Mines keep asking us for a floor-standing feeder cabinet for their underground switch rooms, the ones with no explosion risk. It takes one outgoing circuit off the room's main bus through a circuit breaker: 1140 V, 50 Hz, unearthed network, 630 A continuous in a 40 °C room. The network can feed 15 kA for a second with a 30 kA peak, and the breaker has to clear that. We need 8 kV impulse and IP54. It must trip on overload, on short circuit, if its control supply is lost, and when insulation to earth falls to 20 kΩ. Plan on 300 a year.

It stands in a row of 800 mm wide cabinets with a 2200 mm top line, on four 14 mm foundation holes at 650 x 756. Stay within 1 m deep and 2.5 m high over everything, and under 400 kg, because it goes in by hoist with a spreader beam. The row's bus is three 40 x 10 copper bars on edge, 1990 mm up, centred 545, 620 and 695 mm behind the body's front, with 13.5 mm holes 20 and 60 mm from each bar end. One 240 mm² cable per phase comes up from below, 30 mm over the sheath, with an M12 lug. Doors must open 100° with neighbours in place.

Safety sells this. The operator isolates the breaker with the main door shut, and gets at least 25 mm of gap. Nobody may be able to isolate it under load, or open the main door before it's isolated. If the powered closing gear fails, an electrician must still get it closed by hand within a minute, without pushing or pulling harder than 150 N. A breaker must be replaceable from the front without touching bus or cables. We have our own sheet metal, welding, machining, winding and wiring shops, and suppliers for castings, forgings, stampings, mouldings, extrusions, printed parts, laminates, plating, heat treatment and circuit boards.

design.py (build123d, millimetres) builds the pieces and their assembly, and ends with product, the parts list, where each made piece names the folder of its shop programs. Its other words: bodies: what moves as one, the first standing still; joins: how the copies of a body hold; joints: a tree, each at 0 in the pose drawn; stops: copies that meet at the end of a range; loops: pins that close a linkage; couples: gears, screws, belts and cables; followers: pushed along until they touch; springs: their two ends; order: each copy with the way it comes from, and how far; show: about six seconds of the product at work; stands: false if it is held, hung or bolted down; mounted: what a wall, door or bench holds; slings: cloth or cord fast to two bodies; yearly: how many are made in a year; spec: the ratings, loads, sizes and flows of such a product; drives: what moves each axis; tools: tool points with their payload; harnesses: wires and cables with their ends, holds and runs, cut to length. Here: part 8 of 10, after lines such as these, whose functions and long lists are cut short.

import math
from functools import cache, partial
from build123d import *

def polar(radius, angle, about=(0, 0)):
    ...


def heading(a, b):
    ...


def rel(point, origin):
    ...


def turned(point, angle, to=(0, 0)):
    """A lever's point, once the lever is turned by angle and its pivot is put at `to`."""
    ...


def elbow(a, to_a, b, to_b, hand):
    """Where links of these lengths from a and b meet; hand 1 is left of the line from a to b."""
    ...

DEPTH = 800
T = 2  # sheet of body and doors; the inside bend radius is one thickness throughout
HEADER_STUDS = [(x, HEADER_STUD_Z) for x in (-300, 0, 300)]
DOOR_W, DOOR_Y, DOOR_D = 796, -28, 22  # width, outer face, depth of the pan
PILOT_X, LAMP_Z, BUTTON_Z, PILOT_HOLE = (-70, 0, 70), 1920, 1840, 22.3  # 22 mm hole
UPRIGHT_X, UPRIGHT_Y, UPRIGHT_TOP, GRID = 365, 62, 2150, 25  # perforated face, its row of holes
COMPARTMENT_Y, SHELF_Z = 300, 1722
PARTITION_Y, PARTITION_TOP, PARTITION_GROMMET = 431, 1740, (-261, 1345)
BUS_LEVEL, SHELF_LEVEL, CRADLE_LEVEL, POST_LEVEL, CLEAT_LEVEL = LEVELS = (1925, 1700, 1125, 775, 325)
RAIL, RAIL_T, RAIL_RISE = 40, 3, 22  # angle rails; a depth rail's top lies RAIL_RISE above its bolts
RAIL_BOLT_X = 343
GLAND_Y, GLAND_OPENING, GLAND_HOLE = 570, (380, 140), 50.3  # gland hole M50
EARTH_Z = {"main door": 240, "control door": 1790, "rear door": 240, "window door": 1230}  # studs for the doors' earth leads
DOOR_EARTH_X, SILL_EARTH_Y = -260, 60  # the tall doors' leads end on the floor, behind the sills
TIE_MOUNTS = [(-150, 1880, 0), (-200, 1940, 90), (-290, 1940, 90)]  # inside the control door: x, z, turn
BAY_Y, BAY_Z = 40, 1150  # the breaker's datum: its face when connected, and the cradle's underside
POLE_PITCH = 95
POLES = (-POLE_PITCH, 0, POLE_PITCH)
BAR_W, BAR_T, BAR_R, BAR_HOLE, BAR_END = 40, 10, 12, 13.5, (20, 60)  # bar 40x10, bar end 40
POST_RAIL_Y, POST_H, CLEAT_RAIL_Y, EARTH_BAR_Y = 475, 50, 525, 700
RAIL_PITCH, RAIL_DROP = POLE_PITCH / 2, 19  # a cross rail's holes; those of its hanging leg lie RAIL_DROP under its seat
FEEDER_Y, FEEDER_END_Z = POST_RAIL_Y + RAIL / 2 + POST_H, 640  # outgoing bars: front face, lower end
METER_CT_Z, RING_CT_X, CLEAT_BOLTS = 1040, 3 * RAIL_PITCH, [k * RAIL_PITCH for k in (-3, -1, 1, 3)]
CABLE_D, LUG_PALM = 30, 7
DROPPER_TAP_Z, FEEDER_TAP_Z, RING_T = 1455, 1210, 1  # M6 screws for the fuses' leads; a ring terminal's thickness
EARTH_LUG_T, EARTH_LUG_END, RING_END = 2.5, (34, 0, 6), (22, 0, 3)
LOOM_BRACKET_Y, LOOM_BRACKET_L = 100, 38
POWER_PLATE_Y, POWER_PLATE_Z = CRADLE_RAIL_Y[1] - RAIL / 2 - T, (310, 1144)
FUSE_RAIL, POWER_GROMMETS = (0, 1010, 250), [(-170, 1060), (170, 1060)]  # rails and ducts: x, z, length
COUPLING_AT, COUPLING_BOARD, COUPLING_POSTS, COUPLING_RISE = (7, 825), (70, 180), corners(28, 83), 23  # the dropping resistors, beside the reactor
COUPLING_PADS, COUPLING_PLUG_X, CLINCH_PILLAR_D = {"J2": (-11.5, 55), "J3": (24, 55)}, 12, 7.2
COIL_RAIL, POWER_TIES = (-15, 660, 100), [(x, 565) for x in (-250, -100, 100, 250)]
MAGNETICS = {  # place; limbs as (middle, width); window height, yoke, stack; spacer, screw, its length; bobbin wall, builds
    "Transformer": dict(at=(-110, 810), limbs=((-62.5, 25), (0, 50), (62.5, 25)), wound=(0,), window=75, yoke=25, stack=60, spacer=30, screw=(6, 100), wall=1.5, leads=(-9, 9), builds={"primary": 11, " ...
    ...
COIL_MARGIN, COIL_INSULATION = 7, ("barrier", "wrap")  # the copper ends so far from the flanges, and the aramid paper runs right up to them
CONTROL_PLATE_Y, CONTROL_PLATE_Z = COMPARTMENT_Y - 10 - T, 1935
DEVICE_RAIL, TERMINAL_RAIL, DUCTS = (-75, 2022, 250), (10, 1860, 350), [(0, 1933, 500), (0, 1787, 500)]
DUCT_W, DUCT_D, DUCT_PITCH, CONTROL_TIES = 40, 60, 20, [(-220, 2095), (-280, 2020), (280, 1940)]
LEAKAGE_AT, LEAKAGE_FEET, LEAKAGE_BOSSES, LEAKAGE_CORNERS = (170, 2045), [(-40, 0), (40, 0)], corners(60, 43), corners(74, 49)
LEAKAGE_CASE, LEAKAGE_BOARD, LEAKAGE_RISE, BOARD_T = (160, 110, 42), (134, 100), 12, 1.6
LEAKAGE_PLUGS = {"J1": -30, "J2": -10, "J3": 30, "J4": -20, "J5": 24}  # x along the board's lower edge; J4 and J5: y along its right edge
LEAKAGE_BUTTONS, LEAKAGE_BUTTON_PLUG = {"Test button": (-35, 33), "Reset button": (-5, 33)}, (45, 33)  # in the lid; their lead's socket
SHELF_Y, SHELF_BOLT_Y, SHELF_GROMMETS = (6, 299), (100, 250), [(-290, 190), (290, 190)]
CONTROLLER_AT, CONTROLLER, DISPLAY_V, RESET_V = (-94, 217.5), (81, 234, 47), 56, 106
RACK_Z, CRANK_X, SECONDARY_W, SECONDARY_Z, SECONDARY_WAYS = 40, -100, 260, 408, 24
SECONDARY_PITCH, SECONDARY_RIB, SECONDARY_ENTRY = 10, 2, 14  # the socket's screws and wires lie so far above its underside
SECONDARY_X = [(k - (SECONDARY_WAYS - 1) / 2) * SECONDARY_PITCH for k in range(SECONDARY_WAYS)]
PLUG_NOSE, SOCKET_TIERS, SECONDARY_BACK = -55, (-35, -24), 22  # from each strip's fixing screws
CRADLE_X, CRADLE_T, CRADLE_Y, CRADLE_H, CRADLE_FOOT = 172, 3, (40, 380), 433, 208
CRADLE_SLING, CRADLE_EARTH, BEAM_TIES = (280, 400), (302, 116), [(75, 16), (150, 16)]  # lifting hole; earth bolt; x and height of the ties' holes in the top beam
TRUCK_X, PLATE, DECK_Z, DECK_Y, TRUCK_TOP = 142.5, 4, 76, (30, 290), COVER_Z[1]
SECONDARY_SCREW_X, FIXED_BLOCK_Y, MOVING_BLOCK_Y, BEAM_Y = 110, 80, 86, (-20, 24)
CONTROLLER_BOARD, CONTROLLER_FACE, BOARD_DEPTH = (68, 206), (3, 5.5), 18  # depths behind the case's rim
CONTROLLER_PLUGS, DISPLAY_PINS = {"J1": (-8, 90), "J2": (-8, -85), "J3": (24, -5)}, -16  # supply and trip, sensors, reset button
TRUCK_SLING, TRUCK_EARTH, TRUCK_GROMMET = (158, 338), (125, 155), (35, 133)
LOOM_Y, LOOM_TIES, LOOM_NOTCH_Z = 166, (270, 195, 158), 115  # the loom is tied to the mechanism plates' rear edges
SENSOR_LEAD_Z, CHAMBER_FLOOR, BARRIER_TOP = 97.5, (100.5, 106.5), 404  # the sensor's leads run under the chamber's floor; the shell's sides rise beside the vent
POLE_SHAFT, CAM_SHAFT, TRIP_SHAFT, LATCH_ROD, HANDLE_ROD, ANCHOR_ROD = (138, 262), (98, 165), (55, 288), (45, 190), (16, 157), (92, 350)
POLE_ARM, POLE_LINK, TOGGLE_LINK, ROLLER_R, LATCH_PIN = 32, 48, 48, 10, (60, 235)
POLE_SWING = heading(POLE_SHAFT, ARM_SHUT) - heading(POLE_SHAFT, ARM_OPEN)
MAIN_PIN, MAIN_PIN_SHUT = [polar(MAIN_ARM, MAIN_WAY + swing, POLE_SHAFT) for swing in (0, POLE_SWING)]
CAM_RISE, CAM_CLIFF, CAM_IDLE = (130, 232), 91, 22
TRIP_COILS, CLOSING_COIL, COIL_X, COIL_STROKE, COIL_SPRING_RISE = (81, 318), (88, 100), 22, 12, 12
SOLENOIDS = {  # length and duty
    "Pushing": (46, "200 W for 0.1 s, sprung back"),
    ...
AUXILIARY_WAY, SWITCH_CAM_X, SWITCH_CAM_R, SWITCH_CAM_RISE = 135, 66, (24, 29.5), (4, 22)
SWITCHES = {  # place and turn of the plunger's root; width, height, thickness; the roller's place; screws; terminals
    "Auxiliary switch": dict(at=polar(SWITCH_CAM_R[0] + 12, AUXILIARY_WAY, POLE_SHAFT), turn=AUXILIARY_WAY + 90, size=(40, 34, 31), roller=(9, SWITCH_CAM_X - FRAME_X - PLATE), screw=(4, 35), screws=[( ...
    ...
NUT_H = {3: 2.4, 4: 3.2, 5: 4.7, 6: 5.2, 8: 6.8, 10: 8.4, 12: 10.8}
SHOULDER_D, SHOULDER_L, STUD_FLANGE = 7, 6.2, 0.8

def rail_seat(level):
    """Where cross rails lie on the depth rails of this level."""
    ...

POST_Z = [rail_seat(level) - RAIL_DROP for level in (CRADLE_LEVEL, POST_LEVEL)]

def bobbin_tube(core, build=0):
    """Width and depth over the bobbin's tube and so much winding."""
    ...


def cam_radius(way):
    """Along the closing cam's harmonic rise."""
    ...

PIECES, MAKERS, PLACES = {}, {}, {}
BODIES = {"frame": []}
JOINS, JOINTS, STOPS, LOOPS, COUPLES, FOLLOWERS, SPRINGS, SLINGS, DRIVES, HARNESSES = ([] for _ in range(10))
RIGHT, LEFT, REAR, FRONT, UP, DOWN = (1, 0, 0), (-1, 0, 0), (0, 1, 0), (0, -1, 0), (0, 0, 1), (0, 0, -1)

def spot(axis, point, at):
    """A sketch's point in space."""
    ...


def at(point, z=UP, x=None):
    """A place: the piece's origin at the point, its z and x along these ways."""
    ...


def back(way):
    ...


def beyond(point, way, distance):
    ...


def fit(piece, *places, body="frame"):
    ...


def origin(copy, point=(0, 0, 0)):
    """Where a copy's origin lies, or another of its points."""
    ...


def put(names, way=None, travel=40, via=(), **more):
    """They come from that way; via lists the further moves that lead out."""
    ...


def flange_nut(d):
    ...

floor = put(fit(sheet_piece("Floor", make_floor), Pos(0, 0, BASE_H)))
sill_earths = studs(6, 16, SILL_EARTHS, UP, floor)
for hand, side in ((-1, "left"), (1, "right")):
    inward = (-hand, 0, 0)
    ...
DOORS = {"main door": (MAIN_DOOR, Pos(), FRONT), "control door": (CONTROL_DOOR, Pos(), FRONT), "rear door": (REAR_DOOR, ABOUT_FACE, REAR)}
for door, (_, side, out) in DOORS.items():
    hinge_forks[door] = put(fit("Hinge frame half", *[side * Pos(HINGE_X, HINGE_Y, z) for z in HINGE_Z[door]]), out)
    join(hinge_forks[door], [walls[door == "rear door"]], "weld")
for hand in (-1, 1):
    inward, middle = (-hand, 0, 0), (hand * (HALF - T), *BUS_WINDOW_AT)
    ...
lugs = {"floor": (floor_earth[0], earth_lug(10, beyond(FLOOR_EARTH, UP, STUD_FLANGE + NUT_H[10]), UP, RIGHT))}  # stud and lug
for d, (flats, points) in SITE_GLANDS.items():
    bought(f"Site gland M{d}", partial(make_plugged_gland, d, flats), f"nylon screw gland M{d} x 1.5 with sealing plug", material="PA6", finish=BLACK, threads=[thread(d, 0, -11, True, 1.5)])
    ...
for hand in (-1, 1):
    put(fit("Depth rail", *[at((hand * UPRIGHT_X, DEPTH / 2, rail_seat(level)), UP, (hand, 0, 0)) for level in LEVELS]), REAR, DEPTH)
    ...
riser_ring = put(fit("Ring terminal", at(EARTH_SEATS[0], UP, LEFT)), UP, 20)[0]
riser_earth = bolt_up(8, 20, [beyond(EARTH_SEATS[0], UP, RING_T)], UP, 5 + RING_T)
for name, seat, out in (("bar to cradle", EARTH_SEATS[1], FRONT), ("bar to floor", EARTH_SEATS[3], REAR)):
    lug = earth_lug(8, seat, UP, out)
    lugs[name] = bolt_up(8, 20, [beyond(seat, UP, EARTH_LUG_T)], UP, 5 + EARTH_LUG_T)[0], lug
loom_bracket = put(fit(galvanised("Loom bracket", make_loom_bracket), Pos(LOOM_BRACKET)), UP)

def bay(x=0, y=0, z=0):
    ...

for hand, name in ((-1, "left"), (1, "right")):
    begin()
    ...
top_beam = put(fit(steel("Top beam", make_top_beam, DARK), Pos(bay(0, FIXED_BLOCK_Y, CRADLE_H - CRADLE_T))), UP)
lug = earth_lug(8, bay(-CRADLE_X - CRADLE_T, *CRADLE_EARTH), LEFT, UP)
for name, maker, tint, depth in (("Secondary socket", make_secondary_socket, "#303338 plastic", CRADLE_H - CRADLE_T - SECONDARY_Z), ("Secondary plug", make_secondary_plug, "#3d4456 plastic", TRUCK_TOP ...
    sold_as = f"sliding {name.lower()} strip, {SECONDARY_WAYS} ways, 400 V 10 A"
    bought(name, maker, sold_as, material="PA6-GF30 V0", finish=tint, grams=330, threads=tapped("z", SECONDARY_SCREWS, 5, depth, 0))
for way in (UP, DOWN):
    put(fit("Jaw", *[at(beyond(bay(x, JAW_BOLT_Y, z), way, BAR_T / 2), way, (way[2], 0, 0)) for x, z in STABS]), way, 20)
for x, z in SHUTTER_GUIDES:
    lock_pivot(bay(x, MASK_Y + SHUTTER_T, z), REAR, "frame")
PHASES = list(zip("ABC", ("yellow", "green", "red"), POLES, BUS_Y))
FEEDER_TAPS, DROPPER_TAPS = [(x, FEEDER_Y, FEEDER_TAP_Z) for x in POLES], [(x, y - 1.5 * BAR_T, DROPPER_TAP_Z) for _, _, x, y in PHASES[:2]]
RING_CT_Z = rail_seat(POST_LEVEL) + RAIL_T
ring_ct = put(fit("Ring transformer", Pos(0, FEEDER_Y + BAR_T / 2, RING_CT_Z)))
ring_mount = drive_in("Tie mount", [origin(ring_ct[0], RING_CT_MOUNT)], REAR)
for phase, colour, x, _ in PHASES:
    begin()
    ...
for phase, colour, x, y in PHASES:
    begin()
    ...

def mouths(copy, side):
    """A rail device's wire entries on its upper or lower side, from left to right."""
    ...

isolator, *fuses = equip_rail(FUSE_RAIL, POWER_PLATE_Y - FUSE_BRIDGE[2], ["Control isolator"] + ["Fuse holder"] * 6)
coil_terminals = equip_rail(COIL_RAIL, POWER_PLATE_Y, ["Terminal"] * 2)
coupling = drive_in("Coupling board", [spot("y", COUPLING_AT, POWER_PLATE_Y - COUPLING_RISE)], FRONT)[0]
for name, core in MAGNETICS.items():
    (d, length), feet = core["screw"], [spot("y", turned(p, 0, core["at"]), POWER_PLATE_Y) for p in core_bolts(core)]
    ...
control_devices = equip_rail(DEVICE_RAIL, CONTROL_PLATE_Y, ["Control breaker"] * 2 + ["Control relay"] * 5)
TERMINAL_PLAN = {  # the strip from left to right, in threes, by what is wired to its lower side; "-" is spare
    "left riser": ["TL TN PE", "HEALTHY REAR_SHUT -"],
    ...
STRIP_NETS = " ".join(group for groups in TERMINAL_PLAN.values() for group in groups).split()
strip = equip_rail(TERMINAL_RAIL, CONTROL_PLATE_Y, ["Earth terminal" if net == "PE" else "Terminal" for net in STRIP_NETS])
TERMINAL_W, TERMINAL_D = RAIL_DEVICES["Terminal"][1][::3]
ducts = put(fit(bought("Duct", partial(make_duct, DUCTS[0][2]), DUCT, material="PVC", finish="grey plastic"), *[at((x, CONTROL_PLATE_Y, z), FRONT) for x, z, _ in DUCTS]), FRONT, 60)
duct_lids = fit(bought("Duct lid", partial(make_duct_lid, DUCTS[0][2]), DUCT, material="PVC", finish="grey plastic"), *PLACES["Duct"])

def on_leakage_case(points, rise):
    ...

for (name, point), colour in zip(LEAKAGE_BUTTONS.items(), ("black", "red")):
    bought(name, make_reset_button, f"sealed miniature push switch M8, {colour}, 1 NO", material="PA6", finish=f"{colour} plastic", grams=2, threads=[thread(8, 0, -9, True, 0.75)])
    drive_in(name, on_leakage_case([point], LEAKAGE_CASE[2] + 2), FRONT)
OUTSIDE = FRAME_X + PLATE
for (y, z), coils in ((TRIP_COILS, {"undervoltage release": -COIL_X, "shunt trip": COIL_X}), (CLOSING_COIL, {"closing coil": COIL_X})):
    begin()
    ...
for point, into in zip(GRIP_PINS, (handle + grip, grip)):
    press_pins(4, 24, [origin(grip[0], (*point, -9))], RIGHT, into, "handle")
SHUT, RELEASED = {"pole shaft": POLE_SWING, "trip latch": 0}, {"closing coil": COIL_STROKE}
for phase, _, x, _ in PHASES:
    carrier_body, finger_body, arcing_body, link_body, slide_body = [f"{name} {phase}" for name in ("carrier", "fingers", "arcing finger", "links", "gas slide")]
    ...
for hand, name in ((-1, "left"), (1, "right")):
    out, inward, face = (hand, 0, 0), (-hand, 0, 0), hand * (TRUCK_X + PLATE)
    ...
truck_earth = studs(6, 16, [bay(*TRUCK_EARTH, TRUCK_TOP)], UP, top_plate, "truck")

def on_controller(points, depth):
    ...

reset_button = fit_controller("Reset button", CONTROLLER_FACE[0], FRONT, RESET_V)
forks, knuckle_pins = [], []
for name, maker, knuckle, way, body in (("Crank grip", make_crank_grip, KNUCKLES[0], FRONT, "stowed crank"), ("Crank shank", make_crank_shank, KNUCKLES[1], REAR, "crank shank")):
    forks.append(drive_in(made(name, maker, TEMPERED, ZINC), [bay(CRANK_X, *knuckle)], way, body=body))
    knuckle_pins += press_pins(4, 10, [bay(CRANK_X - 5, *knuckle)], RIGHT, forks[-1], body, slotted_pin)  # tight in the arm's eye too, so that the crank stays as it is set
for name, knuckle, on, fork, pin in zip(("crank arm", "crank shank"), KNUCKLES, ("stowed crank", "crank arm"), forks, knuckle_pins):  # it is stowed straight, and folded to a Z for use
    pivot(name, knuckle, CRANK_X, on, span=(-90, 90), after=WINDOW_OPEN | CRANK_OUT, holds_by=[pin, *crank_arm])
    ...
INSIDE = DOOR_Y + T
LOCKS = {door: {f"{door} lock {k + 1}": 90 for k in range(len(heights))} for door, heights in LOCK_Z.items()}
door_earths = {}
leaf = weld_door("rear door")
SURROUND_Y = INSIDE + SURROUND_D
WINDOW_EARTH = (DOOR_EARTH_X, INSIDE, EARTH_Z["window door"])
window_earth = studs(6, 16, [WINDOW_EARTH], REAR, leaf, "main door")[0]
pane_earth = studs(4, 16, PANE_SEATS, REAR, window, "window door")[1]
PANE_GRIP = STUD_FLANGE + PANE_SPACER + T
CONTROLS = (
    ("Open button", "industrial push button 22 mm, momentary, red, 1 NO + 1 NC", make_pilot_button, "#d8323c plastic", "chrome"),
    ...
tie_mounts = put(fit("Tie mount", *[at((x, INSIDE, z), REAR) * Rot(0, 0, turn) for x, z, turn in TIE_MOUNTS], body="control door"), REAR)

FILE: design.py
DOOR_OPEN = {name: [0, -300, 0] for body in ("control door", *LOCKS["control door"], *[row[0].lower() for row in CONTROLS]) for name in BODIES[body]}
put(fit(flange_nut(6), *[at((x, T, z), REAR) for x, z in HEADER_STUDS]), REAR, 30, [(0, 0, -100), (0, -100, 0)], aside=DOOR_OPEN)
put(duct_lids[1:], FRONT, 60, aside=DOOR_OPEN)


# ================================================================ wiring
# Supplies and loads:
#   1140 V 630 A, three phases from the through bus: droppers, breaker, outgoing bars, site cables.
#   1140 V 0.5 A from droppers A and B, through the isolator Q0 and two fuses, to the transformer; 220 V 2.3 A from it (TL, and TN, which is
#     earthed) to the breakers Q1 (1.6 A) and Q2 (1 A), which together keep it from overload.
#   L1, N1 from Q1: charging motor (85 W), closing coil (CLOSE), shunt trip (TRIP), undervoltage release (UV), relays K1 to K4.
#     K1 holds the undervoltage release in while the leakage relay and both door switches are closed; K2 and K3 close and trip from afar.
#     The trip controller's relay lies in that release's lead too. It drops on overcurrent until it is reset, and if its supply or
#     processor fails; the release's own spring then trips the breaker and keeps it from latching, so a trip needs no voltage.
#     Anti-pumping: a COMMAND reaches the closing coil only while K5 says charged. Once the spring has fired, K5 turns it to K4,
#     which holds itself in and keeps the coil cut off until the command ends.
#   L2, N2 from Q2: three lamps by the breaker's auxiliary contacts (OPEN, SHUT, CHARGED), K5, leakage board, trip controller.
#   1140 V, 4 mA at most, from the outgoing bars: through three fuses and the reactor's star point, and through a fourth fuse for the test and
#     end-of-line resistors, to the coupling board under the hood. Only SENSE, clamped to 60 V, and the test relay's 24 V leave it.
#   Signals: ring transformer and coupling board to the leakage board; metering transformers, 5 A, to the terminals.
#   The site's control cables come in by the two M25 glands and follow the right riser to the lower duct; its earth conductor takes the M32 gland.
HV_WIRE, MAIN_EARTH, DOOR_EARTH = "1.5 mm2 silicone", "35 mm2 green-yellow", "6 mm2 flex green-yellow"
CONTROL_WIRE = ("1 mm2 red", 0.5)
NETS = {  # wire and lasting amps; all others are control wires
    "TL": ("1.5 mm2 brown", 2.3), "TN": ("1.5 mm2 blue", 2.3), "L1": ("1 mm2 brown", 1), "N1": ("1 mm2 blue", 1), "L2": ("1 mm2 brown", 0.2), "N2": ("1 mm2 blue", 0.2),
    "PE": ("2.5 mm2 green-yellow", 0), "STATE": ("1 mm2 white", 0.01), "GND": ("1 mm2 grey", 0.01), "STAR": (f"{HV_WIRE} black", 0.01), "REAR_SHUT": ("1 mm2 black", 0.5),
    **{f"I{phase}": ("2.5 mm2 black", 5) for phase in "ABC"},
    **{f"{side}{phase}": (f"{HV_WIRE} {colour}", 0.5) for phase, colour, _, _ in PHASES for side in ("BUS_", "ISOLATED_", "PRIMARY_", "FEEDER_", "REACTOR_", "PHASE_")},
}
SECONDARY_NETS = "OPEN SHUT CHARGED L2 N2 L1 N1 CLOSE TRIP UV AUX1 AUX2 - - - - - - - - - STATE GND PE".split()  # ways 1 to 24, from the left
TAILS = {"ferrule": 5, "ring": 11, "solder": 1, "lead": 0}  # how far a wire's end reaches
SLEEVED, WRAPPED = {"cover": "sleeve"}, {"cover": "white spiral"}


def laid_length(points, corner):
    """Of a wire that is dressed over these points; each rounded corner saves so much."""
    return math.ceil(sum(map(math.dist, points, points[1:])) - corner * (len(points) - 2))


class Harness:
    """Ends, ties and breakouts are given names; a run leads over such names and plain points."""

    def __init__(self, name, after):
        self.ends, self.holds, self.runs, self.wires, self.cables, self.spots = {}, {}, [], [], [], {}
        HARNESSES.append({"name": name, "after": after, "ends": self.ends, "holds": self.holds, "runs": self.runs, "wires": self.wires, "cables": self.cables})

    def end(self, name, copy, by, point, out, **more):
        self.ends[name] = {"on": copy, "by": by, "at": point, "out": out, **more}
        self.spots[name] = point if "drawn" in more else beyond(point, out, TAILS[by.split()[0]])
        return name

    def on_stud(self, name, stud, d, way, out):
        """A ring between the two nuts of an earth stud."""
        return self.end(name, stud, f"ring M{d}", beyond(origin(stud), way, STUD_FLANGE + NUT_H[d]), out, row=way)

    def lug(self, name, out):
        bolt, lug = lugs[name]
        return self.end(name, bolt, "ring " + lug.rpartition("-")[0].split()[-1], origin(lug, EARTH_LUG_END), out, drawn=lug)

    def plug(self, board, ref, back_at, **more):
        self.ends[ref], self.spots[ref] = {"board": board, "ref": ref, **more}, back_at
        return ref

    def stripped(self, name, point, along, **more):
        """Where a cable's sheath ends, and its cores go on singly."""
        self.ends[name], self.spots[name] = {"by": "strip", "at": point, "along": along, **more}, point
        return name

    def fork(self, point, along, **held):
        name = f"{'tie' if held else 'fork'} {len(self.holds) + 1}"
        self.holds[name], self.spots[name] = {**held, "at": point, "along": along}, point
        return name

    def tie(self, copy, point, along):
        return self.fork(point, along, tie=copy)

    def run(self, *way, free=None, corner=1.5, **how):
        """Dressed by hand along its points, unless it is given a free length to flex in."""
        via, led = [way[0]], []
        for item in way[1:]:
            if isinstance(item, str):
                via, led = via + [free or laid_length([self.spots[via[-1]], *led, self.spots[item]], corner), *led, item], []
            else:
                led.append(item)
        self.runs.append({"via": via, "dressed": not free, **how})

    def hang(self, *way, **how):
        """Cables spring back: they run straight from tie to tie, or in a bow of the free length that is given."""
        via = [way[0]]
        for last, item in zip(way, way[1:]):
            if isinstance(last, str) and isinstance(item, str):
                via.append(math.ceil(math.dist(self.spots[last], self.spots[item])))
            via.append(item)
        self.runs.append({"via": via, **how})

    def branch(self, end, point, along, **how):
        """A breakout of the trunk at this point, and the run that leaves the end straight and turns to it."""
        out, start = self.ends[end]["out"], self.spots[end]
        fork, turn = self.fork(point, along), beyond(start, out, (Vector(point) - Vector(start)).dot(Vector(out)))
        self.run(end, *[turn] * (math.dist(turn, point) > 1), fork, **how)
        return fork

    def wire(self, net, *pins):
        """From pin to pin in a chain; an end's name alone is its only pin."""
        pins = [pin if "." in pin else f"{pin}.1" for pin in pins]
        self.wires += [[net, a, b, *NETS.get(net, CONTROL_WIRE)] for a, b in zip(pins, pins[1:])]

    def control_cable(self, start, end, nets, group):
        """A sheathed cable whose cores go on from its stripped end to this group of terminals."""
        cores = []
        for k, net in enumerate(nets, 1):
            wire, amps = NETS.get(net, CONTROL_WIRE)
            size, _, colour = wire.split()
            cores.append([net, str(k), str(k), colour, amps])
            self.wire(net, f"{end}.{k}", terminal(group, net))
        self.cables.append({"kind": f"{len(nets)}x{size} control cable", "from": start, "to": end, "cores": cores})

    def fan(self, ends, trunk, along, lead=15, **how):
        """Gathers ends, which come in the trunk's order, into a trunk through this point. Gives the trunk's way so far."""
        feet = [beyond(trunk, along, (Vector(self.spots[end]) - Vector(trunk)).dot(Vector(along))) for end in ends]
        return [ends[0], feet[0], *[self.branch(end, beyond(foot, along, lead), along, **how) for end, foot in zip(ends[1:], feet[1:])]]

    def through_duct(self, duct, ends, hand, depth):
        """The ends enter a duct by their nearest slots, and their trunk leaves it at its left or right end. Gives the last breakout."""
        (x, y, z), ends = origin(duct), sorted(ends, key=lambda end: hand * self.spots[end][0])
        slots = [x + DUCT_PITCH * round((self.spots[end][0] - x) / DUCT_PITCH) for end in ends]
        forks = {slot: self.fork((slot + hand * DUCT_PITCH / 2, y - depth, z), RIGHT) for slot in dict.fromkeys(slots[1:])}
        for end, slot in zip(ends, slots):
            start = self.spots[end]
            side = math.copysign(1, start[2] - z)
            self.run(end, beyond(start, UP, -5 * side), (slot, start[1], z + side * (DUCT_W / 2 + 4)), (slot, y - depth, z), forks.get(slot, forks[slots[1]]))
        self.run(*forks.values(), **{"in": duct})
        return forks[slots[-1]]


def nearest(piece, point):
    return min((f"{piece}-{k + 1}" for k in range(len(PLACES[piece]))), key=lambda copy: math.dist(origin(copy), point))


def clamp(loom, name, device, side, way=0):
    return loom.end(name, device, "ferrule", mouths(device, side)[way], side)


# ---------------------------------------------------------------- 1140 V: from the bars to the fuses, in glass sleeving
FUSE_Y, ABOVE_FUSES, BELOW_FUSES = mouths(fuses[0], UP)[0][1], FUSE_RAIL[1] + 82, FUSE_RAIL[1] - 100
POST_RAIL, POST_RAIL_Z = nearest("Cross rail", (0, POST_RAIL_Y, BAY_Z)), rail_seat(CRADLE_LEVEL)
POST_RAIL_EDGE, POST_RAIL_BACK = [POST_RAIL_Y + s * (RAIL / 2 + 4) for s in (-1, 1)]


def to_fuse_rail(loom, ends, grommet, y):
    """From behind the power plate, through a grommet, down into these ends."""
    x, z = grommet
    trunk = loom.fan(ends if x > 0 else ends[::-1], (0, FUSE_Y, ABOVE_FUSES), RIGHT if x > 0 else LEFT)
    return [(x, y, z), (x, FUSE_Y, z), (0.7 * x, FUSE_Y, ABOVE_FUSES), *trunk[::-1]]


loom = Harness("Supply taps", "@power plate")
TAP_X = POWER_GROMMETS[0][0]
taps = [loom.end(phase, f"Dropper {phase}-1", "ring M6", point, LEFT, row=FRONT) for phase, point in zip("AB", DROPPER_TAPS)]
fork = loom.fork((TAP_X, DROPPER_TAPS[0][1], DROPPER_TAP_Z - 100), DOWN)
for tap in taps:
    loom.run(tap, (TAP_X, *loom.spots[tap][1:]), beyond(loom.spots[fork], UP, 30), fork, **SLEEVED)
tie = loom.tie(POST_RAIL, (TAP_X, POST_RAIL_BACK, POST_Z[0]), DOWN)
ends = [clamp(loom, f"Q0-{2 * k + 1}", isolator, UP, k) for k in range(2)]
loom.run(fork, beyond(loom.spots[fork], DOWN, 30), beyond(loom.spots[tie], UP, 40), tie, *to_fuse_rail(loom, ends, POWER_GROMMETS[0], POST_RAIL_BACK), **SLEEVED)
for tap, end in zip(taps, ends):
    loom.wire(f"BUS_{tap}", tap, end)

loom = Harness("Reactor taps", "@power plate")
way = []
for k, (phase, (x, y, z)) in enumerate(zip("ABC", FEEDER_TAPS), 1):
    lead = [loom.end(phase, f"Outgoing bar-{k}", "ring M6", (x, y, z), DOWN, row=FRONT), (x, y - 3, z - 35), (x, POST_RAIL_EDGE, z - 35), (x + 30, POST_RAIL_EDGE, POST_RAIL_Z)]
    tie = loom.tie(POST_RAIL, (x + RAIL_PITCH, POST_RAIL_EDGE, POST_RAIL_Z), RIGHT)
    loom.run(*lead, tie, **SLEEVED)
    loom.wire(f"FEEDER_{phase}", phase, f"F{k + 3}", *["F3"] * (phase == "A"))
    way.append(tie)
ends = [clamp(loom, f"F{k}", holder, UP) for k, holder in enumerate(fuses[2:], 3)]
loom.run(*way, *to_fuse_rail(loom, ends, POWER_GROMMETS[1], POST_RAIL_EDGE), **SLEEVED)

# ---------------------------------------------------------------- power plate, wired on the bench
PLATE_WIRED = "Standoff M6x130-1"


def coil_end(loom, name, core_name, kind, limb, lead, side):
    """Where a winding's wire comes out through its slot in the bobbin."""
    core = MAGNETICS[core_name]
    builds = list(core["builds"].values())[:list(core["builds"]).index(kind) + 1]
    y = POWER_PLATE_Y - core["spacer"] - core["stack"] / 2 - bobbin_tube(core, sum(builds) - builds[-1] / 2)[1] / 2
    point = (core["at"][0] + core["wound"][limb] + core["leads"][lead], y, core["at"][1] + side[2] * (core["window"] / 2 - 0.2 - core["wall"] - COIL_MARGIN))
    return loom.end(name, f"{core_name} {kind}-{limb + 1}", "solder", point, side)


def coil_lead(name, net, device, coil, z):
    """One wire between a rail device and a winding, led across at this height."""
    loom = Harness(name, PLATE_WIRED)
    ends = [clamp(loom, "clamp", device, back(coil[-1])), coil_end(loom, "coil", *coil)]
    loom.run(ends[0], *[(*loom.spots[end][:2], z) for end in ends], ends[1])
    loom.wire(net, *ends)


ABOVE_TERMINALS = COIL_RAIL[1] + 55
for k, (phase, net) in enumerate(zip("AB", ("TL", "TN"))):
    loom = Harness(f"Isolator link {phase}", PLATE_WIRED)  # it passes under the bridge
    ends = [clamp(loom, "Q0", isolator, DOWN, k), clamp(loom, "F", fuses[k], UP)]
    below, above = [(*loom.spots[end][:2], z) for end, z in zip(ends, (BELOW_FUSES + 30, ABOVE_FUSES))]
    loom.run(ends[0], below, *[beyond(p, REAR, 60) for p in (below, above)], above, ends[1])
    loom.wire(f"ISOLATED_{phase}", *ends)
    coil_lead(f"Primary lead {phase}", f"PRIMARY_{phase}", fuses[k], ("Transformer", "primary", 0, k, UP), BELOW_FUSES - 10 * k)
    coil_lead(f"Secondary lead {net}", net, coil_terminals[k], ("Transformer", "secondary", 0, k, DOWN), ABOVE_TERMINALS + 10 * k)
for k, phase in enumerate("ABC"):
    coil_lead(f"Reactor lead {phase}", f"REACTOR_{phase}", fuses[k + 3], ("Reactor", "winding", k, 0, UP), BELOW_FUSES + 10 * (k - 2))
(PHASE_PAD, STAR_PAD), STAR_Z = [origin(coupling, (*p, BOARD_T)) for p in COUPLING_PADS.values()], ABOVE_TERMINALS + 10
loom = Harness("Test lead", PLATE_WIRED)
ends = [clamp(loom, "F", fuses[2], DOWN), loom.plug(coupling, "J2", PHASE_PAD)]
loom.run(ends[0], (*loom.spots["F"][:2], BELOW_FUSES), (PHASE_PAD[0], FUSE_Y, PHASE_PAD[2]), ends[1])
loom.wire("PHASE_A", *ends)
loom = Harness("Star point", PLATE_WIRED)
ends = [coil_end(loom, phase, "Reactor", "winding", k, 0, DOWN) for k, phase in enumerate("ABC")][::-1] + [loom.plug(coupling, "J3", STAR_PAD)]
before_pad = (STAR_PAD[0], loom.spots["A"][1], STAR_PAD[2])
loom.run(*loom.fan(ends[:3], (*before_pad[:2], STAR_Z), LEFT), (before_pad[0] + 15, before_pad[1], STAR_Z), before_pad, ends[-1])
loom.wire("STAR", *ends)

# ---------------------------------------------------------------- control plate, wired on the bench
STRIP_GROUPS = [group for group, threes in TERMINAL_PLAN.items() for _ in range(3 * len(threes))]
DEVICE_PINS = {"Q": {UP: "1 3", DOWN: "2 4"}, "K": {UP: "12 14 22 24", DOWN: "A1 11 21 A2"}}
BOARD_Y = CONTROL_PLATE_Y - LEAKAGE_RISE - BOARD_T - 4  # the plugs' axis


def terminal(group, net):
    return f"X{list(zip(STRIP_GROUPS, STRIP_NETS)).index((group, net)) + 1}"


def to_strip(loom, group, hand, depth):
    """The lower side of a group of terminals, and their trunk in the lower duct. Gives the breakout nearest the duct's open end."""
    ends = [clamp(loom, f"X{k + 1}", copy, DOWN) for k, copy in enumerate(strip) if STRIP_GROUPS[k] == group and STRIP_NETS[k] != "-"]
    return loom.through_duct(ducts[1], ends, hand, depth)


PLATE_WIRES = {  # each net's chain of pins; a group's name stands for its terminal of that net
    "TL": "left riser, Q1-1, Q2-1", "TN": "left riser, Q1-3, Q2-3", "PE": "cradle, J1.3",
    "L1": "J2.2, cradle, site, door, Q1-2, K1-11, K3-11", "N1": "Q1-4, K1-A2, K2-A2, K3-A2, K4-A2, cradle",
    "L2": "Q2-2, cradle, J1.1", "N2": "Q2-4, K5-A2, door, cradle, J1.2",
    "HEALTHY": "J2.1, left riser", "REAR_SHUT": "left riser, right riser", "DOORS_SHUT": "right riser, K1-A1", "UV": "K1-14, cradle",
    "ALARM1": "K1-21, site", "ALARM2": "K1-22, site", "FAR_CLOSE": "site, K2-A1", "FAR_TRIP": "site, K3-A1",
    "REMOTE": "door, K2-11", "TRIP": "K3-14, door, cradle",
    "COMMAND": "K2-14, door, K4-11, K5-11", "READY": "K5-14, K4-21", "CLOSE": "K4-22, cradle", "SPENT": "K5-12, K4-14, K4-A1",
    "OPEN": "cradle, door", "SHUT": "cradle, door", "CHARGED": "K5-A1, cradle, door", "STATE": "cradle, J3.1", "GND": "cradle, J3.2",
}
loom = Harness("Control plate", "@leakage lid")
for net, chain in PLATE_WIRES.items():
    loom.wire(net, *[terminal(pin, net) if pin in TERMINAL_PLAN else pin for pin in chain.split(", ")])
loom.wires.append(["TN>PE", *[terminal("left riser", net) + ".1" for net in ("TN", "PE")], "1.5 mm2 green-yellow", 0])  # the control supply is earthed here
used = {pin.partition(".")[0] for wire in loom.wires for pin in wire[1:3]}
sides = {
    side: [clamp(loom, f"{ref}-{pin}", device, side, k) for ref, device in zip(("Q1", "Q2", "K1", "K2", "K3", "K4", "K5"), control_devices)
           for k, pin in enumerate(DEVICE_PINS[ref[0]][side].split()) if f"{ref}-{pin}" in used]
    for side in (UP, DOWN)
}
plugs = [loom.plug("Leakage board-1", ref, (LEAKAGE_AT[0] + LEAKAGE_PLUGS[ref], BOARD_Y, LEAKAGE_AT[1] - LEAKAGE_BOARD[1] / 2 - 10)) for ref in ("J1", "J2", "J3")]
last = loom.through_duct(ducts[0], sides[DOWN] + plugs + [clamp(loom, f"X{k + 1}", copy, UP) for k, copy in enumerate(strip) if f"X{k + 1}" in used], -1, 22)
top, side = [(x, CONTROL_PLATE_Y - 4, z) for x, z in CONTROL_TIES[:2]]
trunk = loom.fan(sides[UP][::-1], beyond(top, FRONT, 20), LEFT, 25)
loom.run(*trunk, loom.tie("Control plate-1", top, LEFT), beyond(top, LEFT, 25), beyond(side, UP, 25), loom.tie("Control plate-1", side, DOWN), (side[0], *loom.spots[last][1:]), last)

loom = Harness("Leakage buttons", "Leakage board-1")
ends = [loom.end(name, f"{name}-1", "solder", origin(f"{name}-1", (0, 0, -12)), REAR, row=UP, pitch=3) for name in LEAKAGE_BUTTONS]
plug = loom.plug("Leakage board-1", "J6", *on_leakage_case([LEAKAGE_BUTTON_PLUG], LEAKAGE_RISE + BOARD_T + 8.4))
slack = on_leakage_case([turned(p, 0, LEAKAGE_BUTTON_PLUG) for p in ((-25, 0), (-25, -25), (0, -25), (0, 0))], LEAKAGE_CASE[2] - 8)  # so that the lid lifts off
loom.run(*loom.fan(ends, beyond(loom.spots[ends[0]], REAR, 8), RIGHT, 12), *slack, plug)
for k, (net, pin, colour) in enumerate((("+24V", "Test button.1", "red"), ("TEST", "Test button.2", "green"), ("HOLD", "Reset button.1", "white"), ("GND", "Reset button.2", "black")), 1):
    loom.wires.append([net, pin, f"J6.{k}", f"AWG24 PTFE {colour}", 0.04])

# ---------------------------------------------------------------- risers, tied behind the uprights and depth rails
# They pass through the 1140 V compartment, so they are sheathed cables.
RISER_X, RISER_Y = UPRIGHT_X + 7, UPRIGHT_Y + 20
FRONT_LANE, REAR_LANE = 28, 12  # depths in the lower duct
SWITCH_BOW, CRADLE_BOW = 180, 465  # from a door switch to the first tie, and from the cradle to the duct


def up_upright(loom, hand, y, *heights):
    return [loom.tie(nearest("Upright", (hand * RISER_X, y, z)), (hand * RISER_X, y, z), UP) for z in heights]


def along_rail(loom, level, off, *ys):
    return [loom.tie(nearest("Depth rail", (RISER_X, y, level)), (UPRIGHT_X + off, y, level), FRONT) for y in ys]


def through_shelf(hand, depth):
    """From below, through a grommet, to the open end of the lower duct."""
    x, y = SHELF_GROMMETS[hand > 0]
    y += DUCT_W / 2 - depth
    return [(x, y, SHELF_Z - 40), (x, y, SHELF_Z + depth + 15), (x + hand * (FRONT_LANE - depth), CONTROL_PLATE_Y - depth, DUCTS[1][1])]


def stripped_in_duct(loom, hand, depth, group, *names, inset=30):
    """The sheaths end one after the other inside the lower duct, and the cores go on to a group of terminals."""
    tails = [loom.stripped(name, (hand * (DUCTS[1][2] / 2 - inset * k), CONTROL_PLATE_Y - depth, DUCTS[1][1]), (-hand, 0, 0)) for k, name in enumerate(names, 1)]
    loom.run(*tails, to_strip(loom, group, hand, depth), **{"in": ducts[1]})
    return tails


def on_power_plate(loom, hand, rise):
    return [loom.tie("Power plate-1", (x, POWER_PLATE_Y - rise, z), RIGHT) for x, z in POWER_TIES[::hand] if x * hand > 0]


def door_switch(loom, k, out):
    copy = f"Door switch body-{k}"
    return loom.end("switch", copy, "ferrule", beyond(beyond(origin(copy), out, 55), UP, 15), out, row=RIGHT, pitch=5)


loom = Harness("Left riser", "@control plate")
rear = up_upright(loom, -1, DEPTH - RISER_Y, 200, 450, 700)
LEDGE_X, LEDGE_Z = UPRIGHT_X - RAIL + 3, rail_seat(POST_LEVEL) + RAIL_T + 3.5  # over the depth rail's inner edge
rail = [loom.tie(nearest("Depth rail", (-LEDGE_X, y, LEDGE_Z)), (-LEDGE_X, y, LEDGE_Z), FRONT) for y in (625, 400, 225)]
front = up_upright(loom, -1, RISER_Y + 2, 875, 1075, 1325, 1575)
tails = stripped_in_duct(loom, -1, FRONT_LANE, "left riser", "switch tails", "supply tails")
loom.hang(door_switch(loom, 2, FRONT), SWITCH_BOW, *rear, 200, (20 - LEDGE_X, 680, LEDGE_Z - 20), *rail, 190, *front, 390, *through_shelf(-1, FRONT_LANE), tails[0])
loom.run(loom.end("bar", riser_earth[0], "ring M8", origin(riser_ring, RING_END), LEFT, drawn=riser_ring), beyond(loom.spots["bar"], LEFT, 18), (-RISER_X, EARTH_BAR_Y, 400), rear[1])
ends = [clamp(loom, net, copy, DOWN) for net, copy in zip(("TL", "TN"), coil_terminals)]
supply = loom.stripped("supply", beyond(beyond(loom.spots["TL"], RIGHT, TERMINAL_W / 2), DOWN, 25), DOWN)
for k, net in enumerate(ends, 1):
    loom.run(net, supply)
    loom.wire(net, net, f"{supply}.{k}")
loom.hang(supply, 125, *on_power_plate(loom, -1, 4.5), 345, (25 - LEDGE_X, 290, LEDGE_Z - 10), rail[-1])
loom.control_cable("switch", tails[0], ("HEALTHY", "REAR_SHUT"), "left riser")
loom.control_cable(supply, tails[1], ends, "left riser")
loom.wire("PE", "bar", terminal("left riser", "PE"))

loom = Harness("Right riser", "@control plate")
front = up_upright(loom, 1, RISER_Y, 200, 425, 650, 875, 1050) + up_upright(loom, 1, RISER_Y + 5, 1225, 1400, 1575)
fork = loom.fork(beyond(through_shelf(1, REAR_LANE)[0], UP, 55), UP)
tails = stripped_in_duct(loom, 1, REAR_LANE, "right riser", "switch tails", "meter tails")
loom.hang(door_switch(loom, 1, REAR), SWITCH_BOW, *front)
loom.hang(front[-1], 235, fork, 128, tails[0], **WRAPPED)
rail = along_rail(loom, POST_LEVEL, 4, 425, 250)
RING_CT_TOP, behind_ring = origin(ring_ct[0], (0, 50, 54)), origin(ring_mount[0], (0, 0, 9))
loom.end("ring", ring_ct[0], "ring M4", RING_CT_TOP, REAR, pins={str(k): beyond(RING_CT_TOP, RIGHT, x) for k, x in ((1, -12), (2, 12))})
tie = loom.tie(ring_mount[0], behind_ring, RIGHT)
loom.run("ring", beyond(RING_CT_TOP, REAR, 50), beyond(behind_ring, LEFT, 35), tie, corner=13)
loom.run(tie, beyond(behind_ring, RIGHT, 35), (RAIL_BOLT_X - 50, 680, RING_CT_Z + 5), (RAIL_BOLT_X - 10, 645, RING_CT_Z), loom.tie(nearest("Depth rail", (RISER_X, 0, POST_LEVEL)), (RAIL_BOLT_X - 10, 625, RING_CT_Z), FRONT),
         (RAIL_BOLT_X - 10, 605, RING_CT_Z), (RISER_X, 550, RING_CT_Z), (RISER_X - 3, 480, POST_LEVEL), *rail, (RISER_X, RISER_Y, POST_LEVEL), front[3])
ties, by_rail = on_power_plate(loom, 1, 3.5), beyond(loom.spots[rail[-1]], REAR, 60)
plug = loom.plug(coupling, "J1", origin(coupling, (COUPLING_PLUG_X, -COUPLING_BOARD[1] / 2 - 10, BOARD_T + 4)))
loom.run(plug, (*loom.spots[plug][:2], POWER_TIES[0][1] + 30), beyond(loom.spots[ties[0]], LEFT, 50), *ties, corner=4)
loom.run(ties[-1], beyond(loom.spots[ties[-1]], RIGHT, 35), beyond(by_rail, DOWN, 100), by_rail, rail[-1], corner=10)
METER_Y, METER_Z = FEEDER_Y + BAR_T / 2 + 46, METER_CT_Z + 15
meters = [loom.end(f"I{phase}", f"Metering transformer-{k}", "ferrule", (x, METER_Y, METER_Z), REAR, row=RIGHT, pitch=24) for k, (phase, _, x, _) in enumerate(PHASES, 1)]
metering = loom.stripped("meters", (2 * POLE_PITCH, METER_Y + 55, METER_Z), RIGHT)
loom.run(*loom.fan(meters, loom.spots[metering], RIGHT, 30), metering)
loom.hang(metering, 320, (RISER_X + 3, 590, CRADLE_LEVEL - 35), *along_rail(loom, CRADLE_LEVEL, 5.5, 500, 350, 175), 155, front[5])
tie = loom.tie("Control plate-1", spot("y", CONTROL_TIES[2], CONTROL_PLATE_Y - 3.5), UP)
loom.run(fork, beyond(loom.spots[fork], UP, 60), beyond(loom.spots[tie], DOWN, 40), tie)
for ref in ("J4", "J5"):
    z = LEAKAGE_AT[1] + LEAKAGE_PLUGS[ref]
    loom.run(tie, (CONTROL_TIES[2][0] + 10, BOARD_Y, z), loom.plug("Leakage board-1", ref, (LEAKAGE_AT[0] + LEAKAGE_BOARD[0] / 2 + 10, BOARD_Y, z)), corner=15)
for k, meter in enumerate(meters, 1):
    loom.wire(meter, meter, f"{metering}.{k}")
loom.wire("PE", *[f"{meter}.2" for meter in meters], f"{metering}.4")
loom.control_cable("switch", tails[0], ("REAR_SHUT", "DOORS_SHUT"), "right riser")
loom.control_cable(metering, tails[1], (*meters, "PE"), "right riser")
loom.cables.append({"kind": "3x0.25 screened cable", "from": "J1", "to": "J5", "cores": [["SENSE", "1", "1", "white", 0.01], ["TEST", "2", "2", "green", 0.04], ["GND", "3", "3", "brown", 0.04]]})
loom.cables.append({"kind": "2x0.25 screened cable", "from": "ring", "to": "J4", "cores": [["RING", "1", "1", "white", 0.01], ["GND", "2", "2", "brown", 0.01]]})

loom = Harness("Cradle loom", "@control plate")
SOCKET_MOUTH = bay(0, FIXED_BLOCK_Y + SECONDARY_BACK, SECONDARY_Z + SECONDARY_ENTRY)
ways = [loom.end(net, "Secondary socket-1", "ferrule", beyond(SOCKET_MOUTH, RIGHT, x), REAR) for net, x in zip(SECONDARY_NETS, SECONDARY_X) if net != "-"]
ties = [loom.tie(top_beam[0], bay(x, FIXED_BLOCK_Y + BEAM_Y[1] + 9, CRADLE_H - CRADLE_T + z + 5), RIGHT) for x, z in BEAM_TIES]
sheath, gathered = loom.stripped("sheath", beyond(loom.spots[ties[0]], LEFT, 25), RIGHT), beyond(beyond(SOCKET_MOUTH, REAR, 27), RIGHT, 20)
fork, tails = loom.fork(beyond(gathered, UP, 15), UP), stripped_in_duct(loom, 1, FRONT_LANE, "cradle", "tails", inset=120)
loom.run(*loom.fan(ways[:-3], gathered, RIGHT), gathered, fork, (*gathered[:2], loom.spots[sheath][2]), sheath)
loom.run(*loom.fan(ways[:-4:-1], gathered, LEFT), gathered, fork)
loom.hang(sheath, *ties, CRADLE_BOW, *through_shelf(1, FRONT_LANE), *tails)
for k, net in enumerate(ways[:-1], 1):
    loom.wire(net, net, f"{sheath}.{k}")
loom.control_cable(sheath, *tails, ways[:-1], "cradle")
loom.wire("PE", "PE", terminal("cradle", "PE"))

# ---------------------------------------------------------------- control door
loom = Harness("Door loom", "@control door")
ends = []
for x, lamp, (name, *_) in zip(PILOT_X, ("Green", "Yellow", "Red"), CONTROLS):
    ends.append(loom.end(lamp, f"{lamp} lamp body-1", "ferrule", (x, DOOR_Y + 37, LAMP_Z), REAR, row=RIGHT, pitch=12))
    for kind, u in (("NO", -10), ("NC", 10))[:1 + (name == "Selector")]:
        ends.append(loom.end(f"{name} {kind}", f"{name} contacts-1", "ferrule", (x + u, DOOR_Y + 52, BUTTON_Z), REAR, row=DOWN, pitch=28))
MOUNT_Y = INSIDE + 11
mounts = [loom.tie(copy, (x, MOUNT_Y, z), UP if turn else RIGHT) for copy, (x, z, turn) in zip(tie_mounts, TIE_MOUNTS)]
first, second, third = [loom.spots[mount] for mount in mounts]
trunk = loom.fan(sorted(ends, key=lambda end: -loom.spots[end][0]), (0, DOOR_Y + 90, first[2]), LEFT)
sheath = loom.stripped("sheath", beyond(first, RIGHT, 20), LEFT, body="control door")
loom.run(*trunk, beyond(loom.spots[trunk[-1]], LEFT, 15), beyond(first, RIGHT, 40), sheath, corner=4)
loom.hang(sheath, mounts[0], 89, mounts[1], 148, beyond(beyond(second, UP, 48), LEFT, 45), mounts[2])
loom.run(loom.on_stud("stud", door_earths["control door"], 6, REAR, RIGHT), (second[0], MOUNT_Y, EARTH_Z["control door"]), mounts[1])
tongue, on_rail = origin(loom_bracket[0], (LOOM_BRACKET_L + 6, 0, -22)), origin(loom_bracket[0], (10, 100, 6))
tie, (x, y, z) = loom.tie(loom_bracket[0], tongue, UP), (-312, CONTROL_PLATE_Y - REAR_LANE, on_rail[2])
loom.run(mounts[2], beyond(third, DOWN, 135), beyond(tongue, DOWN, 120), tie, free=370, **WRAPPED)  # hangs in a loop by the hinge
tails = stripped_in_duct(loom, -1, REAR_LANE, "door", "tails", inset=130)
loom.hang(tie, 135, beyond(beyond(tongue, UP, 42), REAR, 35), loom.tie(nearest("Depth rail", on_rail), on_rail, REAR), 385, (x, y - 20, z - 50), (x, y, DUCTS[1][1] + 20), *tails)
DOOR_WIRES = {  # from each core of the door's cable
    "L1": ("Open button NO.1", "Selector NO.1", "Selector NC.1"), "TRIP": ("Open button NO.2",), "COMMAND": ("Close button NO.2",), "REMOTE": ("Selector NC.2",),
    "N2": ("Green.2", "Yellow.2", "Red.2"), "OPEN": ("Green.1",), "CHARGED": ("Yellow.1",), "SHUT": ("Red.1",),
}
for k, (net, pins) in enumerate(DOOR_WIRES.items(), 1):
    loom.wire(net, f"{sheath}.{k}", *pins)
loom.control_cable(sheath, *tails, DOOR_WIRES, "door")
loom.wire("PE", terminal("door", "PE"), "stud")
loom.wire("LOCAL", "Selector NO.2", "Close button NO.1")

# ---------------------------------------------------------------- earth leads
for door, stud in zip(("main door", "rear door"), sill_earths):
    loom, inward = Harness(f"{door.capitalize()} earth", f"@{door}"), back(DOORS[door][2])
    hingeward = (*polar(-inward[1], 20), 0)
    loom.run(loom.on_stud("door", door_earths[door], 6, inward, DOWN), beyond(beyond(origin(stud), hingeward, 70), UP, 50), loom.on_stud("floor", stud, 6, UP, hingeward), free=340)
    loom.wires.append(["PE", "door.1", "floor.1", DOOR_EARTH])

loom = Harness("Window earth", "Window hinge fixed leaf-2")
start = loom.end("window", pane_earth, "ring M4", beyond(origin(pane_earth), REAR, PANE_GRIP), DOWN, row=REAR)
loom.run(start, (origin(pane_earth)[0] + 4, SURROUND_Y + 6, WINDOW_EARTH[2]), (DOOR_EARTH_X + 35, SURROUND_Y + 6, WINDOW_EARTH[2] - 55), loom.on_stud("door", window_earth, 6, REAR, DOWN), free=230)
loom.wires.append(["PE", "window.1", "door.1", "2.5 mm2 flex green-yellow"])

loom = Harness("Cradle earth", "@control plate")
ends = [loom.lug("cradle", UP), loom.lug("bar to cradle", FRONT)]
(start, end), x, y = [loom.spots[name] for name in ends], -5.5 * RAIL_PITCH, POST_RAIL_BACK + 1.5
ties = [loom.tie(nearest("Cross rail", (0, POST_RAIL_Y, z)), (x, y, z), DOWN) for z in POST_Z]
on_rail, before_lug = (-4 * RAIL_PITCH, y + 3, rail_seat(CLEAT_LEVEL) + RAIL_T + 5.5), beyond(end, FRONT, 40)
loom.run(ends[0], beyond(start, UP, 45), (x, start[1] + 40, PARTITION_GROMMET[1]), (x, y, PARTITION_GROMMET[1]), *ties)
past_cables = [(u, v, end[2]) for u, v in ((-3 * RAIL_PITCH, on_rail[1]), (POLES[0] - CABLE_D, GLAND_Y))]
loom.run(ties[-1], (x, *on_rail[1:]), loom.tie(nearest("Cross rail", on_rail), on_rail, RIGHT), *past_cables, before_lug, ends[1], corner=2)
loom.wires.append(["PE", *[f"{name}.1" for name in ends], MAIN_EARTH])

loom = Harness("Body earth", "@control plate")
ends = [loom.lug("bar to floor", REAR), loom.lug("floor", RIGHT)]
loom.run(ends[0], beyond(loom.spots[ends[0]], REAR, 50), beyond(loom.spots[ends[1]], RIGHT, 70), ends[1], corner=22)
loom.wires.append(["PE", *[f"{name}.1" for name in ends], MAIN_EARTH])

# ---------------------------------------------------------------- breaker: from the secondary plug down through the top plate
CONTROLLER_WIRED = "@controller"


def controller_plug(loom, ref, high, **more):
    return loom.plug("Controller board-1", ref, *on_controller([CONTROLLER_PLUGS[ref]], BOARD_DEPTH + BOARD_T + high), **more)


def solenoid_end(loom, name, kind, count):
    copy = f"{kind} solenoid-{count}"
    return loom.end(name, copy, "ferrule", origin(copy, (0, 0, -SOLENOIDS[kind][0])), REAR, row=RIGHT, pitch=10)


def contacts(loom, name, labels, out):
    """One end for each contact of a switch."""
    pins = [origin(f"{name} body-1", spot(SWITCHES[name]["face"][0], p, SWITCHES[name]["face"][1])) for p in SWITCHES[name]["pins"]]
    return [loom.end(label, f"{name} body-1", "ferrule", tuple((Vector(a) + b) / 2), out, pins={"1": a, "2": b}) for label, a, b in zip(labels, pins[::2], pins[1::2])]


loom = Harness("Breaker loom", CONTROLLER_WIRED)
PLUG_MOUTH = bay(0, MOVING_BLOCK_Y + 22, (TRUCK_TOP + SECONDARY_Z) / 2)
ways = [loom.end(net, "Secondary plug-1", "ferrule", beyond(PLUG_MOUTH, RIGHT, x), REAR) for net, x in zip(SECONDARY_NETS, SECONDARY_X) if net != "-"]
over_grommet, under_plate = bay(*TRUCK_GROMMET, (TRUCK_TOP + SECONDARY_Z) / 2), bay(*TRUCK_GROMMET, TRUCK_TOP - 35)
fork, to_stud = loom.fork(bay(*TRUCK_GROMMET, TRUCK_TOP - 13), DOWN), loom.fork(beyond(over_grommet, RIGHT, 35), LEFT)
loom.run(*loom.fan(ways[:-3], over_grommet, RIGHT, 0), over_grommet, fork)
loom.run(*loom.fan(ways[:-4:-1], over_grommet, LEFT, 0), to_stud, over_grommet, fork)
loom.run(loom.on_stud("stud", truck_earth[0], 6, UP, LEFT), beyond(loom.spots["stud"], LEFT, 22), to_stud)
for name, kind, x, y in (("UV coil", "Holding", -COIL_X, LOOM_Y), ("trip coil", "Pushing", COIL_X, LOOM_Y - 8)):
    loom.run(solenoid_end(loom, name, kind, 1), bay(x, y, TRIP_COILS[1]), bay(x, y, TRIP_COILS[1] + 25), under_plate, fork, corner=3)
left, right = [[loom.tie(f"Mechanism plate {side}-1", bay(hand * (OUTSIDE + 5), LOOM_Y, z), DOWN) for z in LOOM_TIES] for hand, side in ((-1, "left"), (1, "right"))]
to_controller, to_switch = [loom.fork(beyond(loom.spots[ties[0]], UP, 30), DOWN) for ties in (left, right)]
loom.run(fork, under_plate, beyond(loom.spots[left[0]], UP, 60), to_controller, *left)
loom.run(fork, under_plate, beyond(loom.spots[right[0]], UP, 65), to_switch, *right)
poles = contacts(loom, "Auxiliary switch", ("NC 1", "NO 1", "NC 2", "NO 2", "NC 3", "NO 3"), (0, *polar(1, AUXILIARY_WAY - 90)))
for pole in poles:
    loom.run(pole, beyond(loom.spots[pole], loom.ends[pole]["out"], 12), beyond(beyond(loom.spots[to_switch], UP, 22), FRONT, 12), to_switch)
for pole in contacts(loom, "Limit switch", ("limit NO", "limit NC"), LEFT):
    loom.run(pole, beyond(loom.spots[pole], LEFT, 18), bay(-75, LOOM_Y - 20, LOOM_NOTCH_Z + 3), beyond(loom.spots[left[2]], DOWN, 18), left[2])
motor_end = origin(motor[0], (26, 10, -21))
loom.run(loom.end("motor", motor[0], "lead", motor_end, REAR, row=RIGHT, pitch=4), beyond(motor_end, REAR, 22), beyond(loom.spots[right[2]], DOWN, 17), right[2])
loom.run(solenoid_end(loom, "closing coil", "Pushing", 2), bay(COIL_X, LOOM_Y - 8, CLOSING_COIL[1]),
         bay(COIL_X, LOOM_Y, LOOM_NOTCH_Z + 4), bay(OUTSIDE + 7, LOOM_Y, LOOM_NOTCH_Z + 4), right[2])
plug = controller_plug(loom, "J1", 22)
loom.run(plug, beyond(loom.spots[plug], REAR, 110), to_controller)
for net, *pins in (
    ("L1", "L1", "limit NC.1"), ("MOTOR", "limit NC.2", "motor.1"), ("N1", "N1", "UV coil.2", "trip coil.2", "closing coil.2", "motor.2"), ("UV", "UV", "J1.3"), ("UV_COIL", "J1.4", "UV coil.1"),
    ("CLOSE", "CLOSE", "NC 1.1"), ("CLOSING_COIL", "NC 1.2", "closing coil.1"), ("TRIP", "TRIP", "NO 1.1"), ("TRIP_COIL", "NO 1.2", "trip coil.1"),
    ("L2", "L2", "NC 2.1", "NO 2.1", "limit NO.1", "J1.1"), ("N2", "N2", "J1.2"), ("OPEN", "NC 2.2", "OPEN"), ("SHUT", "NO 2.2", "SHUT"), ("CHARGED", "limit NO.2", "CHARGED"),
    ("STATE", "STATE", "NC 3.1"), ("GND", "GND", "NC 3.2"), ("AUX1", "AUX1", "NO 3.1"), ("AUX2", "AUX2", "NO 3.2"), ("PE", "PE", "stud"),
):
    loom.wire(net, *pins)

loom = Harness("Sensor leads", "Pole sensor-1")  # each pair is sleeved, and laid under the floor of its pole's chamber before the shells are shut
TWISTED, way = {"cover": "twisted"}, []
for k, (phase, colour, x, _) in reversed(list(enumerate(PHASES))):
    start = origin(f"Pole sensor-{k + 1}", (0, 17, 3))
    lead = [loom.end(phase, f"Pole sensor-{k + 1}", "lead", start, DOWN, row=RIGHT, pitch=1.2), (*start[:2], BAY_Z + SENSOR_LEAD_Z), bay(x, LOOM_Y + 1, SENSOR_LEAD_Z), bay(x - 4, LOOM_Y + 1, LOOM_NOTCH_Z - 4)]
    if way:
        way.append(loom.fork(bay(x - 8, LOOM_Y + 1, LOOM_NOTCH_Z - 4), LEFT))
        loom.run(*lead, way[-1], **SLEEVED)
    else:
        way = lead
    loom.wires += [[f"SENSOR_{phase}", f"{phase}.1", f"J2.{2 * k + 1}", f"AWG24 PTFE {colour}", 0.01], ["MID", f"{phase}.2", f"J2.{2 * k + 2}", "AWG24 PTFE white", 0.01]]
plug = controller_plug(loom, "J2", 19, fitted_in_place=True, after=CONTROLLER_WIRED)  # the bare leads are screwed into it once they are laid
loom.run(*way, beyond(loom.spots[way[-1]], LEFT, 5), beyond(loom.spots[plug], REAR, 90), plug, **SLEEVED)

loom = Harness("Reset lead", "Controller board-1")
ends = [loom.end("button", reset_button[0], "solder", origin(reset_button[0], (0, 0, -12)), REAR, row=RIGHT, pitch=3), controller_plug(loom, "J3", 8.4)]
loom.run(ends[0], *on_controller([(0, RESET_V), (CONTROLLER_PLUGS["J3"][0], RESET_V), CONTROLLER_PLUGS["J3"]], CONTROLLER[2] - 6), ends[1], **TWISTED)
loom.wires += [[net, f"button.{k}", f"J3.{k}", f"AWG24 PTFE {colour}", 0.01] for k, (net, colour) in enumerate((("CLEAR", "red"), ("GND", "black")), 1)]


# ================================================================ product
def step(seconds, move, **more):
    return {"move": move, "seconds": seconds, **more}


def closing(stages=7):
    """The cam's rise drives the roller before it until the toggle is straight."""
    for k in range(1, stages):
        swing = POLE_SWING * k / stages
        knee = elbow(LATCH_PIN, TOGGLE_LINK, turned(rel(MAIN_PIN, POLE_SHAFT), swing, POLE_SHAFT), TOGGLE_LINK, -1)
        within = [way for way in range(*CAM_RISE) if abs(cam_radius(way) - math.dist(CAM_SHAFT, knee)) < ROLLER_R]
        turn = min(way - heading(CAM_SHAFT, elbow(CAM_SHAFT, cam_radius(way), knee, ROLLER_R, 1)) for way in within)
        yield step(0.04, {"cam shaft": math.floor(turn - 0.5), "pole shaft": swing, "trip latch": 0}, steady=True)
    yield step(0.04, {"cam shaft": CAM_RISE[1] - CAM_RISE[0]} | SHUT, steady=True)
